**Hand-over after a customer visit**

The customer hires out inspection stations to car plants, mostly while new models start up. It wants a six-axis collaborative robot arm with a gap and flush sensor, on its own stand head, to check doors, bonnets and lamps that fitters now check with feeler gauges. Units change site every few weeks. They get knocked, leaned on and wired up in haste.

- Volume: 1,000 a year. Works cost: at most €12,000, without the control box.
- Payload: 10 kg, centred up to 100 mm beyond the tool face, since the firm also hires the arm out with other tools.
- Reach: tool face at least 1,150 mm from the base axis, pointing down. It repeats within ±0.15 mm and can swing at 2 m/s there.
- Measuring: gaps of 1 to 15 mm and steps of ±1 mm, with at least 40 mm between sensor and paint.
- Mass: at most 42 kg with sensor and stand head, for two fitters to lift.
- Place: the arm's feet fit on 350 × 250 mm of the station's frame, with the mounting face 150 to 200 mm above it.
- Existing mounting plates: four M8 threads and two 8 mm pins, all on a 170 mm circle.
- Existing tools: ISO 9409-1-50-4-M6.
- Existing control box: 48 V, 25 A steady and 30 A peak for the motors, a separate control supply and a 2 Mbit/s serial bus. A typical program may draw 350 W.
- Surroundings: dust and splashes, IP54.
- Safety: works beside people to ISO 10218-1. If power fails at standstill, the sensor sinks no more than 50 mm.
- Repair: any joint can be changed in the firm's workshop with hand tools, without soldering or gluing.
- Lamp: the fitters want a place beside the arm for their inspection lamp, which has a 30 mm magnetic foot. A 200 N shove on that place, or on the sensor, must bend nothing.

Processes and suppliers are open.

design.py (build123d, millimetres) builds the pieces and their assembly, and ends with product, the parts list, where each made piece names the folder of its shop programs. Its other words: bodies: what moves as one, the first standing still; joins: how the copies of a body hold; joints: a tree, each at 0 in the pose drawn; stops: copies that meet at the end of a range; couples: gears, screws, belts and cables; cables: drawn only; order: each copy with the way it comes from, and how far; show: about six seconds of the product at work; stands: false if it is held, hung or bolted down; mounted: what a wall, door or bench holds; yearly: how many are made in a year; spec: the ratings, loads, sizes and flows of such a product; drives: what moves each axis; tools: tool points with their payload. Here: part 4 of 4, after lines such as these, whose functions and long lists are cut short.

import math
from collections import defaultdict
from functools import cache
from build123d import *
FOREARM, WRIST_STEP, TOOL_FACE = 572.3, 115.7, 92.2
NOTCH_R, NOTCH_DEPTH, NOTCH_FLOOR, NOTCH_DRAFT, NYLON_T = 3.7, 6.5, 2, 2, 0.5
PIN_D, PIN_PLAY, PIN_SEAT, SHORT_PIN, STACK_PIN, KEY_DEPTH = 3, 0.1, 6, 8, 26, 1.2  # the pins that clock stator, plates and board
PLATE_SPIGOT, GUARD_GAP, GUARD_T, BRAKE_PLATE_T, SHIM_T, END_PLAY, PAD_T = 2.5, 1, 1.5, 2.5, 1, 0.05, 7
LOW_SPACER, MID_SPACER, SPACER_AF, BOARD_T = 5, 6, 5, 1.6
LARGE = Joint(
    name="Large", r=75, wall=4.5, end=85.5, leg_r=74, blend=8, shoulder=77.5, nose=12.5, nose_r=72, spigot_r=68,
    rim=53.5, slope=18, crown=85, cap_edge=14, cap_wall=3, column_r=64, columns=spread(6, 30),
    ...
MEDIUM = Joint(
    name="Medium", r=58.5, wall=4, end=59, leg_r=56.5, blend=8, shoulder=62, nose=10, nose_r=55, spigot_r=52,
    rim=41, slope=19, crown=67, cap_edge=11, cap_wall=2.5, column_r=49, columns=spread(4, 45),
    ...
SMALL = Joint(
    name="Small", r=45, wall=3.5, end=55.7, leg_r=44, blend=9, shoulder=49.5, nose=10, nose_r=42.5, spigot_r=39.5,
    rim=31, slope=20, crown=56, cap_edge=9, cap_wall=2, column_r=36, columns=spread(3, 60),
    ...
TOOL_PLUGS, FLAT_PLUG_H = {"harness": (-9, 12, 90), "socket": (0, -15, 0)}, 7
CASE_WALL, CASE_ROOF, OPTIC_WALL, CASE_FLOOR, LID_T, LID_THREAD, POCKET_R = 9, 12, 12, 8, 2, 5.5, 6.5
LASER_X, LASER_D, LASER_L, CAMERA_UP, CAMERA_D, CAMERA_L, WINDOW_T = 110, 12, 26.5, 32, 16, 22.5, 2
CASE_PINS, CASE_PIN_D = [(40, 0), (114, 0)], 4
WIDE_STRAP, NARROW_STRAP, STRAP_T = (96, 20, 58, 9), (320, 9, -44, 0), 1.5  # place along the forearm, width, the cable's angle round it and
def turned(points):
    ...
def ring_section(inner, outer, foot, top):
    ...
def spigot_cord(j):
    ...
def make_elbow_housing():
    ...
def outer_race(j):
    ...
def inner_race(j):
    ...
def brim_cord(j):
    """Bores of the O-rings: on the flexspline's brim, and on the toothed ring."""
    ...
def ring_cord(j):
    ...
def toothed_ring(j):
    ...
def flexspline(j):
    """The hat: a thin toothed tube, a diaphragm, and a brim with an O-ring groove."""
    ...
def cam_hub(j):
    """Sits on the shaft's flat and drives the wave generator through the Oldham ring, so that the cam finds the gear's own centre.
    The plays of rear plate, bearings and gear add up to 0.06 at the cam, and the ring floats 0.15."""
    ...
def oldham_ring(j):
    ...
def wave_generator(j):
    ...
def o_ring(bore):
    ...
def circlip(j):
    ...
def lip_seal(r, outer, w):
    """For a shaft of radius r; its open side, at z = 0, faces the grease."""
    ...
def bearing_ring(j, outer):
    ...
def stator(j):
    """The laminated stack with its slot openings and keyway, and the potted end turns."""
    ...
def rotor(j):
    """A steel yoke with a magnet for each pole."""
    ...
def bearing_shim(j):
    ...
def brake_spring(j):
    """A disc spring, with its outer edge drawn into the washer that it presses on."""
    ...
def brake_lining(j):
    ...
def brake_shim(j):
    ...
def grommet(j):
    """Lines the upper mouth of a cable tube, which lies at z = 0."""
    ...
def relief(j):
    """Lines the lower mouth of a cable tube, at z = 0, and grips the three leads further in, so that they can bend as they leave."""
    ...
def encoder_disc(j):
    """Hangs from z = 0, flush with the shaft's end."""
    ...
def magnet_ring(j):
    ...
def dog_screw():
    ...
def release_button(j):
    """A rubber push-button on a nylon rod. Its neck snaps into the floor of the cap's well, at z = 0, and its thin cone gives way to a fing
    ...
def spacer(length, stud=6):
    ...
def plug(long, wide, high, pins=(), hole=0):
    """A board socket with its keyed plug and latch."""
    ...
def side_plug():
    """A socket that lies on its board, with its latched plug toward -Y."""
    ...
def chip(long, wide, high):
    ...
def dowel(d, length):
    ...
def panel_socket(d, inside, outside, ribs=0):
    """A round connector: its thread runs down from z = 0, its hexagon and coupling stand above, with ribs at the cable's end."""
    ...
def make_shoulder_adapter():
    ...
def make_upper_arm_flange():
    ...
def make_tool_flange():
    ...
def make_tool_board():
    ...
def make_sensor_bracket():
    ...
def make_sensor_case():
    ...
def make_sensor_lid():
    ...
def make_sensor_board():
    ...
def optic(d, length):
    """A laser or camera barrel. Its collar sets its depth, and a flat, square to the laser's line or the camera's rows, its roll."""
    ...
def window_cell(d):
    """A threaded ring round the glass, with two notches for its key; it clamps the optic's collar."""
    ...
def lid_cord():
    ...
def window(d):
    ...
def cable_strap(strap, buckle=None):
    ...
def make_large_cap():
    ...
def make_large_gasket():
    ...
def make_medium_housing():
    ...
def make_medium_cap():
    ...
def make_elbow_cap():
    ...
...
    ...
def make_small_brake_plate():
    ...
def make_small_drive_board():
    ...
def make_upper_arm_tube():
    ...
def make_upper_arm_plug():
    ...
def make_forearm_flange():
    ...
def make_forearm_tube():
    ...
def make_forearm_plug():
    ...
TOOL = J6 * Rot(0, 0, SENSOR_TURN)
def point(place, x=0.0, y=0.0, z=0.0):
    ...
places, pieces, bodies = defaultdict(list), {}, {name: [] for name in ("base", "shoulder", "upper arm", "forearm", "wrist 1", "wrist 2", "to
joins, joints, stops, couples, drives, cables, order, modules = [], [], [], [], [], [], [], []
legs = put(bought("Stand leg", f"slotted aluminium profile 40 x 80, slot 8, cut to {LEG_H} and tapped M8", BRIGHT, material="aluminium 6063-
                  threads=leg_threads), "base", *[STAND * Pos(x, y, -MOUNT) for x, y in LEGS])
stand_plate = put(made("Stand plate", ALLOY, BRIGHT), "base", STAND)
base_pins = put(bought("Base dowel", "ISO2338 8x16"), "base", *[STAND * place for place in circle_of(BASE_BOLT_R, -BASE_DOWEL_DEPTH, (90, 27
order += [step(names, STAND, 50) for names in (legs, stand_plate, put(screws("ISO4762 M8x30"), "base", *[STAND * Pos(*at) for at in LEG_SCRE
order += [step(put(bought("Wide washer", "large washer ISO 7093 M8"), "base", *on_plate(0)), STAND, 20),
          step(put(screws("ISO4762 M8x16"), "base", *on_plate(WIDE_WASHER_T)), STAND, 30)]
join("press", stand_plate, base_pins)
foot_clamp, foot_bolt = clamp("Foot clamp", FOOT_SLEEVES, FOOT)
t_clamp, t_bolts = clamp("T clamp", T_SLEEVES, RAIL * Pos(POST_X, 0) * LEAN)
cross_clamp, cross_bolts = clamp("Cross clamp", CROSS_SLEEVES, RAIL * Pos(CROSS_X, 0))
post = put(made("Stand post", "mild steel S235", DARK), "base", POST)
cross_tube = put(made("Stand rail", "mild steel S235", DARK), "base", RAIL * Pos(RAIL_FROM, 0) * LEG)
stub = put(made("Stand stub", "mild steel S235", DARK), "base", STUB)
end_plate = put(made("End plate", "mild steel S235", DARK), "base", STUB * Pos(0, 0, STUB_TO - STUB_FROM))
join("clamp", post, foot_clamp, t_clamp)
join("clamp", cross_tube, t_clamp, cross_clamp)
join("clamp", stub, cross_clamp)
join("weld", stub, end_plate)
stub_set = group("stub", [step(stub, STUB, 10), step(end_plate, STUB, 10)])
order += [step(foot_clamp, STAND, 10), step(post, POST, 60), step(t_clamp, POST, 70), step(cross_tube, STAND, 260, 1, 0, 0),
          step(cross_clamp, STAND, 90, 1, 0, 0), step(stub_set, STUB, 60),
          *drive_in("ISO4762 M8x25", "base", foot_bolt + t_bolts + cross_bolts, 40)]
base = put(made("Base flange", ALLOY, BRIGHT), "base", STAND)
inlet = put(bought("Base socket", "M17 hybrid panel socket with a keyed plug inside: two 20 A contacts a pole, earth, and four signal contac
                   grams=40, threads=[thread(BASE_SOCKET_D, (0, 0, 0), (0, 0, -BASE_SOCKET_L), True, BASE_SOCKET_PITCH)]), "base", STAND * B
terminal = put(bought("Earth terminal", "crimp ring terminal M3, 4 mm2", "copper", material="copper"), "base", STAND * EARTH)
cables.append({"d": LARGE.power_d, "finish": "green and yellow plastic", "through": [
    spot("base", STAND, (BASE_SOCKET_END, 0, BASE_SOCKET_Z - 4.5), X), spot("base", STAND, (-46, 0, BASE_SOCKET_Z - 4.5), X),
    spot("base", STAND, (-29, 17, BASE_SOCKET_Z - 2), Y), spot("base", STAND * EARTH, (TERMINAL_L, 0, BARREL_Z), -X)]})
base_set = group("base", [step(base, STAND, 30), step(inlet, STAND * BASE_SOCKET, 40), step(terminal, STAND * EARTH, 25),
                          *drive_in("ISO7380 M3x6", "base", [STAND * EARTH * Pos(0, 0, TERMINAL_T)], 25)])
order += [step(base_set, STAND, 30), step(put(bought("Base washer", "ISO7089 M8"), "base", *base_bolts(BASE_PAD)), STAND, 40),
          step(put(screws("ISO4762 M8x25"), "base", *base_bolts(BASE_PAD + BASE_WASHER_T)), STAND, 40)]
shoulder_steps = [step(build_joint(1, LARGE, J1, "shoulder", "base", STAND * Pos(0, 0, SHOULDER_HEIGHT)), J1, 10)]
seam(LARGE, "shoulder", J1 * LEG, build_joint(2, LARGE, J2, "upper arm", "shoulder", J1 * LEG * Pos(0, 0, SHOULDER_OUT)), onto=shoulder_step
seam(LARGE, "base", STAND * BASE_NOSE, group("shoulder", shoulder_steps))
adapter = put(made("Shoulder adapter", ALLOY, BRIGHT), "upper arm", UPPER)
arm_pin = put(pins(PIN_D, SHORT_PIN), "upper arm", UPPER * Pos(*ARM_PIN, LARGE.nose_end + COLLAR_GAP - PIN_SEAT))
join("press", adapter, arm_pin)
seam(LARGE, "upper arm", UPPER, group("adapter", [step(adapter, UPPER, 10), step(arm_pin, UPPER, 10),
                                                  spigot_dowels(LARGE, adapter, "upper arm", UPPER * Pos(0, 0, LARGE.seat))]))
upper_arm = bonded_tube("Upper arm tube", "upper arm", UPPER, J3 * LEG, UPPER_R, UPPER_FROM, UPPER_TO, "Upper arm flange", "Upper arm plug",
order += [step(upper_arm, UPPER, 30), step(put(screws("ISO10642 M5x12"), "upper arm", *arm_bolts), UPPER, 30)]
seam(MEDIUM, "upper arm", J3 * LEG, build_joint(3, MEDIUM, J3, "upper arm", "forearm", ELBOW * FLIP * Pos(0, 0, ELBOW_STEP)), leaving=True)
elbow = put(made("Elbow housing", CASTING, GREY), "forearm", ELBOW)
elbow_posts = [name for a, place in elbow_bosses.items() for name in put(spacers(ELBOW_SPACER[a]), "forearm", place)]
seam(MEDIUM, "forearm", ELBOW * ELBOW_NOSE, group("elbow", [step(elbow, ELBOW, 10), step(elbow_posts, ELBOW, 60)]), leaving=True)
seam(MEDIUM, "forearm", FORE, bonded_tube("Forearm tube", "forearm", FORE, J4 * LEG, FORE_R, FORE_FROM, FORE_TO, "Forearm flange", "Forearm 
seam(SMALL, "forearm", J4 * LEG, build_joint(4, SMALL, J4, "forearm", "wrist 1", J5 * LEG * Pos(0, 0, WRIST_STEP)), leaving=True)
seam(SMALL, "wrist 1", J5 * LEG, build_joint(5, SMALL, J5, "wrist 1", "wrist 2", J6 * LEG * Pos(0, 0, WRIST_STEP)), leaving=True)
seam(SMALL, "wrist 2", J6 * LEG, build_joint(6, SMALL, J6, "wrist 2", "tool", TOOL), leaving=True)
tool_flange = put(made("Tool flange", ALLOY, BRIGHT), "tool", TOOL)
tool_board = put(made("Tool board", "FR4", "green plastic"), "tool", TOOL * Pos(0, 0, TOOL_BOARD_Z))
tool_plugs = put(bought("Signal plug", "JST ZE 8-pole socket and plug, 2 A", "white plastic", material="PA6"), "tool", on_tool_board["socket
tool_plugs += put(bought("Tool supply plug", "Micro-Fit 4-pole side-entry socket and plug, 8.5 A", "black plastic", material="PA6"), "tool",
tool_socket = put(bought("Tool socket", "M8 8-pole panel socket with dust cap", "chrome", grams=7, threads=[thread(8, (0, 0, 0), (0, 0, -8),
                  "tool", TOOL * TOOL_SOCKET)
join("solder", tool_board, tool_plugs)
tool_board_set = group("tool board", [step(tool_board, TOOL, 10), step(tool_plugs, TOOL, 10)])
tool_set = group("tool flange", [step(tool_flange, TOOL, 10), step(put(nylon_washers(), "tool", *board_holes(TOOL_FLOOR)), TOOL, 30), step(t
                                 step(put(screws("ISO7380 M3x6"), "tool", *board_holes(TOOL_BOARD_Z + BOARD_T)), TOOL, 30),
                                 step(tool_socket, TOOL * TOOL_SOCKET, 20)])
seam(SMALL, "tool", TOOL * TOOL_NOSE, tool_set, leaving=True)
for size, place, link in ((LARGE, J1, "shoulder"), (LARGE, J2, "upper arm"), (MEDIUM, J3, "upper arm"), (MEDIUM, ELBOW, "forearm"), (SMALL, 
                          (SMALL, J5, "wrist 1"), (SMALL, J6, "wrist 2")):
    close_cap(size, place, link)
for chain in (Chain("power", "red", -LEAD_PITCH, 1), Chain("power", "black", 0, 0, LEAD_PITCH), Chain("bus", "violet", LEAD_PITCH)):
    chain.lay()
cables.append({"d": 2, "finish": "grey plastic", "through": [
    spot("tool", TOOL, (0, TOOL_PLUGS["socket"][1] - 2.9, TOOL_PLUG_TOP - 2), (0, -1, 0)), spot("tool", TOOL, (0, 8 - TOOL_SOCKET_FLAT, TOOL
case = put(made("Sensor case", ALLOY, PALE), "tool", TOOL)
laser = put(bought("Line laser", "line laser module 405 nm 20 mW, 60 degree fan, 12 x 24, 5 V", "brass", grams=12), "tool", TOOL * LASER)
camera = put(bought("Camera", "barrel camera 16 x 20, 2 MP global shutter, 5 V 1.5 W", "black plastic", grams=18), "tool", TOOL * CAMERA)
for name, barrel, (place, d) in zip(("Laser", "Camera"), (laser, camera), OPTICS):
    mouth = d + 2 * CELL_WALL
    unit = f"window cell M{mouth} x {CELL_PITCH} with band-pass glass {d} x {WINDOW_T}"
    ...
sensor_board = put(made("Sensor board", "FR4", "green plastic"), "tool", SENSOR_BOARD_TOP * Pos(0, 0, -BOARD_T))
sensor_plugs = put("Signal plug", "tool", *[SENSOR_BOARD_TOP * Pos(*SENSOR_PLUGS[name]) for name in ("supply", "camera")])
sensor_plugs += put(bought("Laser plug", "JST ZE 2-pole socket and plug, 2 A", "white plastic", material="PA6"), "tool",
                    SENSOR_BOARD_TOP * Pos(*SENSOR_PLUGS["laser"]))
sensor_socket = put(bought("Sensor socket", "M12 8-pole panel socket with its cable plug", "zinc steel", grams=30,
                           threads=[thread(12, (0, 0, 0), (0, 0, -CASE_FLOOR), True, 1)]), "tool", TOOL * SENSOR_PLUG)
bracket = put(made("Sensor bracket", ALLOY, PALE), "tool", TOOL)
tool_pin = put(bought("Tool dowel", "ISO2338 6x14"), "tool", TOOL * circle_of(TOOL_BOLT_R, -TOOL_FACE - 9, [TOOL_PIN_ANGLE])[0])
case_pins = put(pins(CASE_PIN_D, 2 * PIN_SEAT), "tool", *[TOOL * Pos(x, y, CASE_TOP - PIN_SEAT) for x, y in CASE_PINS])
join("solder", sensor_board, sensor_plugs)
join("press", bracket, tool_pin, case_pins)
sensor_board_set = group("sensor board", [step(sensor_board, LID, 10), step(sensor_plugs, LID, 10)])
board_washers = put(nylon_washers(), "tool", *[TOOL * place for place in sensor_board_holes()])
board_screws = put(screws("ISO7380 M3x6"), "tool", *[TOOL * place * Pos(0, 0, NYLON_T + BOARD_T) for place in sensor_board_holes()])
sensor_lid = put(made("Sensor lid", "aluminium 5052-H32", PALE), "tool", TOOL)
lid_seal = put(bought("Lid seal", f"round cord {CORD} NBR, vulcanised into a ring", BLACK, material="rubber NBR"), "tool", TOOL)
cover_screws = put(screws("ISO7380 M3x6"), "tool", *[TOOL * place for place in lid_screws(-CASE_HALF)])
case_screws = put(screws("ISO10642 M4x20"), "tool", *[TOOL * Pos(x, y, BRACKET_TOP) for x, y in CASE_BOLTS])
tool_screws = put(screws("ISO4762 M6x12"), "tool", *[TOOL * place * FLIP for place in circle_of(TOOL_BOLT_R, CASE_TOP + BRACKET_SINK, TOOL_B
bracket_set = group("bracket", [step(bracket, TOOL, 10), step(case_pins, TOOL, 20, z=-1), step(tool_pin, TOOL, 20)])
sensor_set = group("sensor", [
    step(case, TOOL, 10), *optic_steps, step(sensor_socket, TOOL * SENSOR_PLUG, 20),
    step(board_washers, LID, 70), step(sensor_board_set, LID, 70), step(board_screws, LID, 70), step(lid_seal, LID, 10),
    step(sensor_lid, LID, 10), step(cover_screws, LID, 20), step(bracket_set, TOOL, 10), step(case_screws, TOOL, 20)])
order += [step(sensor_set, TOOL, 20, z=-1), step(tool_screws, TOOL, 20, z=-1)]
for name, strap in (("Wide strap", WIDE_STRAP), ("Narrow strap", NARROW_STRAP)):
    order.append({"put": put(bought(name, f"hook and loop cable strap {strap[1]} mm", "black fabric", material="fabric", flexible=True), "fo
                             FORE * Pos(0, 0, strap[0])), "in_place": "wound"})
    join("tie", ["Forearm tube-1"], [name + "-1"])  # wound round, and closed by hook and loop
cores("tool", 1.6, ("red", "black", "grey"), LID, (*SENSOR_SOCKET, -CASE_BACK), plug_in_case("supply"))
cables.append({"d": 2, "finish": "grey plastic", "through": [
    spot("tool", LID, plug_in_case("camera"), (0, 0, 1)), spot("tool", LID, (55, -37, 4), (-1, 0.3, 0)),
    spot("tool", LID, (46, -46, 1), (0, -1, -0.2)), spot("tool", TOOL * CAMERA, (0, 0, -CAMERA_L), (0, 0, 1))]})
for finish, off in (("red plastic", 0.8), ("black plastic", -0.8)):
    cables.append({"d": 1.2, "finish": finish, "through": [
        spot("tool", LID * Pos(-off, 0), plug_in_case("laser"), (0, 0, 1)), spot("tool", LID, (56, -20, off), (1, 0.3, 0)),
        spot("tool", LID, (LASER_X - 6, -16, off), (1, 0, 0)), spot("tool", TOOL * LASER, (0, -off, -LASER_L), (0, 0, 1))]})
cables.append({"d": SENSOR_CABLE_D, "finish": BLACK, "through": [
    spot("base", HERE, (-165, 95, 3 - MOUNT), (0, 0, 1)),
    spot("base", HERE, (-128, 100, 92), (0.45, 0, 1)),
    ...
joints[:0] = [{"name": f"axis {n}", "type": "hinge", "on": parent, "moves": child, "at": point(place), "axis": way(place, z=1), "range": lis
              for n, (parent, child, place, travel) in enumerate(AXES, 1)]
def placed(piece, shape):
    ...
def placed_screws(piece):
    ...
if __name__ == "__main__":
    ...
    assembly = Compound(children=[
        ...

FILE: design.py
        *placed("Shoulder adapter", make_shoulder_adapter()),  # Shoulder adapter
        *placed("Upper arm flange", make_upper_arm_flange()),  # Upper arm flange
        *placed("Upper arm tube", make_upper_arm_tube()),  # Upper arm tube
        *placed("Upper arm plug", make_upper_arm_plug()),  # Upper arm plug
        *placed("Bearing 6805 inner ring", bearing_ring(MEDIUM, outer=False)),  # Bearing 6805 inner ring
        *placed("Bearing 6805 outer ring", bearing_ring(MEDIUM, outer=True)),  # Bearing 6805 outer ring
        *placed("Medium housing", make_medium_housing()),  # Medium housing
        *placed("Medium lip seal", lip_seal(MEDIUM.track_r, MEDIUM.seal_r, MEDIUM.seal_w)),  # Medium lip seal
        *placed("Medium stator", stator(MEDIUM)),  # Medium stator
        *placed("Medium motor shaft", make_medium_motor_shaft()),  # Medium motor shaft
        *placed("Medium rotor", rotor(MEDIUM)),  # Medium rotor
        *placed("Medium bearing shim", bearing_shim(MEDIUM)),  # Medium bearing shim
        *placed("Medium rear plate", make_medium_rear_plate()),  # Medium rear plate
        *placed("Medium flexspline", flexspline(MEDIUM)),  # Medium flexspline
        *placed("Medium outer race", outer_race(MEDIUM)),  # Medium outer race
        *placed("Medium inner race", inner_race(MEDIUM)),  # Medium inner race
        *placed("Medium toothed ring", toothed_ring(MEDIUM)),  # Medium toothed ring
        *placed("Medium wave generator", wave_generator(MEDIUM)),  # Medium wave generator
        *placed("Medium Oldham ring", oldham_ring(MEDIUM)),  # Medium Oldham ring
        *placed("Medium cam hub", cam_hub(MEDIUM)),  # Medium cam hub
        *placed("Medium brim O-ring", o_ring(brim_cord(MEDIUM))),  # Medium brim O-ring
        *placed("Medium output O-ring", o_ring(ring_cord(MEDIUM))),  # Medium output O-ring
        *placed("Medium circlip", circlip(MEDIUM)),  # Medium circlip
        *placed("Medium output flange", make_medium_output_flange()),  # Medium output flange
        *placed("Medium cable tube", make_medium_cable_tube()),  # Medium cable tube
        *placed("Medium inner lip seal", lip_seal(MEDIUM.tip_r, MEDIUM.tip_seal_r, MEDIUM.tip_seal_w)),  # Medium inner lip seal
        *placed("Medium seam dowel", dowel(MEDIUM.dowel_d, MEDIUM.dowel_l)),  # Medium seam dowel
        *placed("Medium brake washer", make_medium_brake_washer()),  # Medium brake washer
        *placed("Medium brake lining", brake_lining(MEDIUM)),  # Medium brake lining
        *placed("Medium brake shim", brake_shim(MEDIUM)),  # Medium brake shim
        *placed("Medium brake star", make_medium_brake_star()),  # Medium brake star
        *placed("Medium brake spring", brake_spring(MEDIUM)),  # Medium brake spring
        *placed("Medium brake plate", make_medium_brake_plate()),  # Medium brake plate
        *placed("Medium encoder disc", encoder_disc(MEDIUM)),  # Medium encoder disc
        *placed("Medium drive board", make_medium_drive_board()),  # Medium drive board
        *placed("Medium thermal pad", chip(MEDIUM.pad, MEDIUM.pad, PAD_T)),  # Medium thermal pad
        *placed("Medium magnet ring", magnet_ring(MEDIUM)),  # Medium magnet ring
        *placed("Medium grommet", grommet(MEDIUM)),  # Medium grommet
        *placed("Medium cable relief", relief(MEDIUM)),  # Medium cable relief
        *placed("Medium seam O-ring", o_ring(spigot_cord(MEDIUM))),  # Medium seam O-ring
        *placed("Medium seam ring", make_medium_seam_ring()),  # Medium seam ring
        *placed("Medium seam band", make_medium_seam_band()),  # Medium seam band
        *placed("Elbow housing", make_elbow_housing()),  # Elbow housing
        *placed("Forearm flange", make_forearm_flange()),  # Forearm flange
        *placed("Forearm tube", make_forearm_tube()),  # Forearm tube
        *placed("Forearm plug", make_forearm_plug()),  # Forearm plug
        *placed("Bearing 6804 inner ring", bearing_ring(SMALL, outer=False)),  # Bearing 6804 inner ring
        *placed("Bearing 6804 outer ring", bearing_ring(SMALL, outer=True)),  # Bearing 6804 outer ring
        *placed("Small housing", make_small_housing()),  # Small housing
        *placed("Small lip seal", lip_seal(SMALL.track_r, SMALL.seal_r, SMALL.seal_w)),  # Small lip seal
        *placed("Small stator", stator(SMALL)),  # Small stator
        *placed("Small motor shaft", make_small_motor_shaft()),  # Small motor shaft
        *placed("Small rotor", rotor(SMALL)),  # Small rotor
        *placed("Small bearing shim", bearing_shim(SMALL)),  # Small bearing shim
        *placed("Small rear plate", make_small_rear_plate()),  # Small rear plate
        *placed("Small flexspline", flexspline(SMALL)),  # Small flexspline
        *placed("Small outer race", outer_race(SMALL)),  # Small outer race
        *placed("Small inner race", inner_race(SMALL)),  # Small inner race
        *placed("Small toothed ring", toothed_ring(SMALL)),  # Small toothed ring
        *placed("Small wave generator", wave_generator(SMALL)),  # Small wave generator
        *placed("Small Oldham ring", oldham_ring(SMALL)),  # Small Oldham ring
        *placed("Small cam hub", cam_hub(SMALL)),  # Small cam hub
        *placed("Small brim O-ring", o_ring(brim_cord(SMALL))),  # Small brim O-ring
        *placed("Small output O-ring", o_ring(ring_cord(SMALL))),  # Small output O-ring
        *placed("Small circlip", circlip(SMALL)),  # Small circlip
        *placed("Small output flange", make_small_output_flange()),  # Small output flange
        *placed("Small cable tube", make_small_cable_tube()),  # Small cable tube
        *placed("Small inner lip seal", lip_seal(SMALL.tip_r, SMALL.tip_seal_r, SMALL.tip_seal_w)),  # Small inner lip seal
        *placed("Small seam dowel", dowel(SMALL.dowel_d, SMALL.dowel_l)),  # Small seam dowel
        *placed("Small brake washer", make_small_brake_washer()),  # Small brake washer
        *placed("Small brake lining", brake_lining(SMALL)),  # Small brake lining
        *placed("Small brake shim", brake_shim(SMALL)),  # Small brake shim
        *placed("Small brake star", make_small_brake_star()),  # Small brake star
        *placed("Small brake spring", brake_spring(SMALL)),  # Small brake spring
        *placed("Small brake plate", make_small_brake_plate()),  # Small brake plate
        *placed("Small encoder disc", encoder_disc(SMALL)),  # Small encoder disc
        *placed("Small drive board", make_small_drive_board()),  # Small drive board
        *placed("Small thermal pad", chip(SMALL.pad, SMALL.pad, PAD_T)),  # Small thermal pad
        *placed("Small magnet ring", magnet_ring(SMALL)),  # Small magnet ring
        *placed("Small grommet", grommet(SMALL)),  # Small grommet
        *placed("Small cable relief", relief(SMALL)),  # Small cable relief
        *placed("Small seam O-ring", o_ring(spigot_cord(SMALL))),  # Small seam O-ring
        *placed("Small seam ring", make_small_seam_ring()),  # Small seam ring
        *placed("Small seam band", make_small_seam_band()),  # Small seam band
        *placed("Tool flange", make_tool_flange()),  # Tool flange
        *placed("Tool board", make_tool_board()),  # Tool board
        *placed("Tool supply plug", side_plug()),  # Tool supply plug
        *placed("Signal plug", plug(16.5, 5.8, FLAT_PLUG_H)),  # Signal plug
        *placed("Tool socket", panel_socket(8, 8, 11)),  # Tool socket
        *placed("Nylon washer", turned(ring_section(1.6, 3.5, 0, NYLON_T))),  # Nylon washer
        *placed("Large gasket", make_large_gasket()),  # Large gasket
        *placed("Large cap", make_large_cap()),  # Large cap
        *placed("Medium gasket", make_medium_gasket()),  # Medium gasket
        *placed("Medium cap", make_medium_cap()),  # Medium cap
        *placed("Small gasket", make_small_gasket()),  # Small gasket
        *placed("Small cap", make_small_cap()),  # Small cap
        *placed("Elbow cap", make_elbow_cap()),  # Elbow cap
        *placed("Large release button", release_button(LARGE)),  # Large release button
        *placed("Medium release button", release_button(MEDIUM)),  # Medium release button
        *placed("Small release button", release_button(SMALL)),  # Small release button
        *placed("Sensor case", make_sensor_case()),  # Sensor case
        *placed("Line laser", optic(LASER_D, LASER_L)),  # Line laser
        *placed("Camera", optic(CAMERA_D, CAMERA_L)),  # Camera
        *placed("Laser window", window(LASER_D)),  # Laser window
        *placed("Camera window", window(CAMERA_D)),  # Camera window
        *placed("Laser window cell", window_cell(LASER_D)),  # Laser window cell
        *placed("Camera window cell", window_cell(CAMERA_D)),  # Camera window cell
        *placed("Sensor board", make_sensor_board()),  # Sensor board
        *placed("Laser plug", plug(7.5, 5.8, FLAT_PLUG_H)),  # Laser plug
        *placed("Sensor socket", panel_socket(12, CASE_FLOOR, 28, ribs=3)),  # Sensor socket
        *placed("Sensor bracket", make_sensor_bracket()),  # Sensor bracket
        *placed("Tool dowel", dowel(6, 14)),  # Tool dowel
        *placed("Lid seal", lid_cord()),  # Lid seal
        *placed("Sensor lid", make_sensor_lid()),  # Sensor lid
        *placed("Wide strap", cable_strap(WIDE_STRAP)),  # Wide strap
        *placed("Narrow strap", cable_strap(NARROW_STRAP, buckle=165)),  # Narrow strap
        *placed("Dowel 3x8", dowel(PIN_D, SHORT_PIN)),  # Dowel 3x8
        *placed("Dowel 3x26", dowel(PIN_D, STACK_PIN)),  # Dowel 3x26
        *placed("Dowel 4x12", dowel(CASE_PIN_D, 2 * PIN_SEAT)),  # Dowel 4x12
        *placed("Dog screw", dog_screw()),  # Dog screw
        *placed("Spacer M3x12", spacer(12)),  # Spacer M3x12
        *placed("Spacer M3x18", spacer(18)),  # Spacer M3x18
        *placed("Spacer M3x22", spacer(22)),  # Spacer M3x22
        *placed("Spacer M3x24", spacer(24)),  # Spacer M3x24
        *placed("Spacer M3x29", spacer(29)),  # Spacer M3x29
        *placed("Spacer M3x31", spacer(31)),  # Spacer M3x31
        *placed("Spacer M3x40", spacer(40)),  # Spacer M3x40
        *placed("Spacer M3x46", spacer(46)),  # Spacer M3x46
        *placed("Spacer M3x5", spacer(LOW_SPACER, 10)),  # Spacer M3x5
        *placed("Spacer M3x52", spacer(52)),  # Spacer M3x52
        *placed("Spacer M3x6", spacer(MID_SPACER)),  # Spacer M3x6
        *placed_screws("Button screw M3x6"),  # Button screw M3x6
        *placed_screws("Cap screw M3x16"),  # Cap screw M3x16
        *placed_screws("Cap screw M3x25"),  # Cap screw M3x25
        *placed_screws("Cap screw M4x20"),  # Cap screw M4x20
        *placed_screws("Cap screw M4x30"),  # Cap screw M4x30
        *placed_screws("Cap screw M5x25"),  # Cap screw M5x25
        *placed_screws("Cap screw M5x35"),  # Cap screw M5x35
        *placed_screws("Cap screw M6x12"),  # Cap screw M6x12
        *placed_screws("Cap screw M8x16"),  # Cap screw M8x16
        *placed_screws("Cap screw M8x25"),  # Cap screw M8x25
        *placed_screws("Cap screw M8x30"),  # Cap screw M8x30
        *placed_screws("Countersunk screw M3x6"),  # Countersunk screw M3x6
        *placed_screws("Countersunk screw M3x8"),  # Countersunk screw M3x8
        *placed_screws("Countersunk screw M4x12"),  # Countersunk screw M4x12
        *placed_screws("Countersunk screw M4x20"),  # Countersunk screw M4x20
        *placed_screws("Countersunk screw M5x12"),  # Countersunk screw M5x12
        *placed_screws("Set screw M3x8"),  # Set screw M3x8
    ])

product = {
    "name": "Gap and flush inspection cobot (UR10 with laser sensor)",
    "yearly": 1000,
    "pieces": pieces,
    "bodies": bodies,
    "joins": joins,
    "joints": joints,
    "stops": stops,
    "couples": couples,
    "drives": drives,
    "tools": [{"on": "Tool flange-1", "at": point(TOOL, z=-TOOL_FACE), "payload_kg": 10}],
    "cables": cables,
    "order": order,
    "stands": False,
    "mounted": legs + foot_clamp,
    "show": [
        {"move": {"axis 1": 25, "axis 2": 12, "axis 3": -25, "axis 4": -20, "axis 5": 20}, "seconds": 1.2},
        {"move": {"axis 1": 5, "axis 2": 22, "axis 3": -45, "axis 4": -30, "axis 5": -15, "axis 6": 90}, "seconds": 1.4},
        {"move": {"axis 1": 40, "axis 2": -5, "axis 3": -35, "axis 4": 10, "axis 5": 30, "axis 6": 190}, "seconds": 1.2},
        {"move": {"axis 1": 20, "axis 2": 10, "axis 3": -10, "axis 4": -10, "axis 5": 0, "axis 6": -180}, "seconds": 2.1},
        {"move": {"axis 1": 0, "axis 2": 0, "axis 3": 0, "axis 4": 0, "axis 5": 0, "axis 6": 0}, "seconds": 1.1}],
    "spec": {"grams": 36500, "volts": 48, "watts": 350, "ip": 54,  # the arm's 28.9 kg, with an estimated 1.1 kg of sensor and 6.5 kg of stand
             "mates": [["Base flange-1", "PCD 170"], ["Tool flange-1", "PCD 50"]]},
}
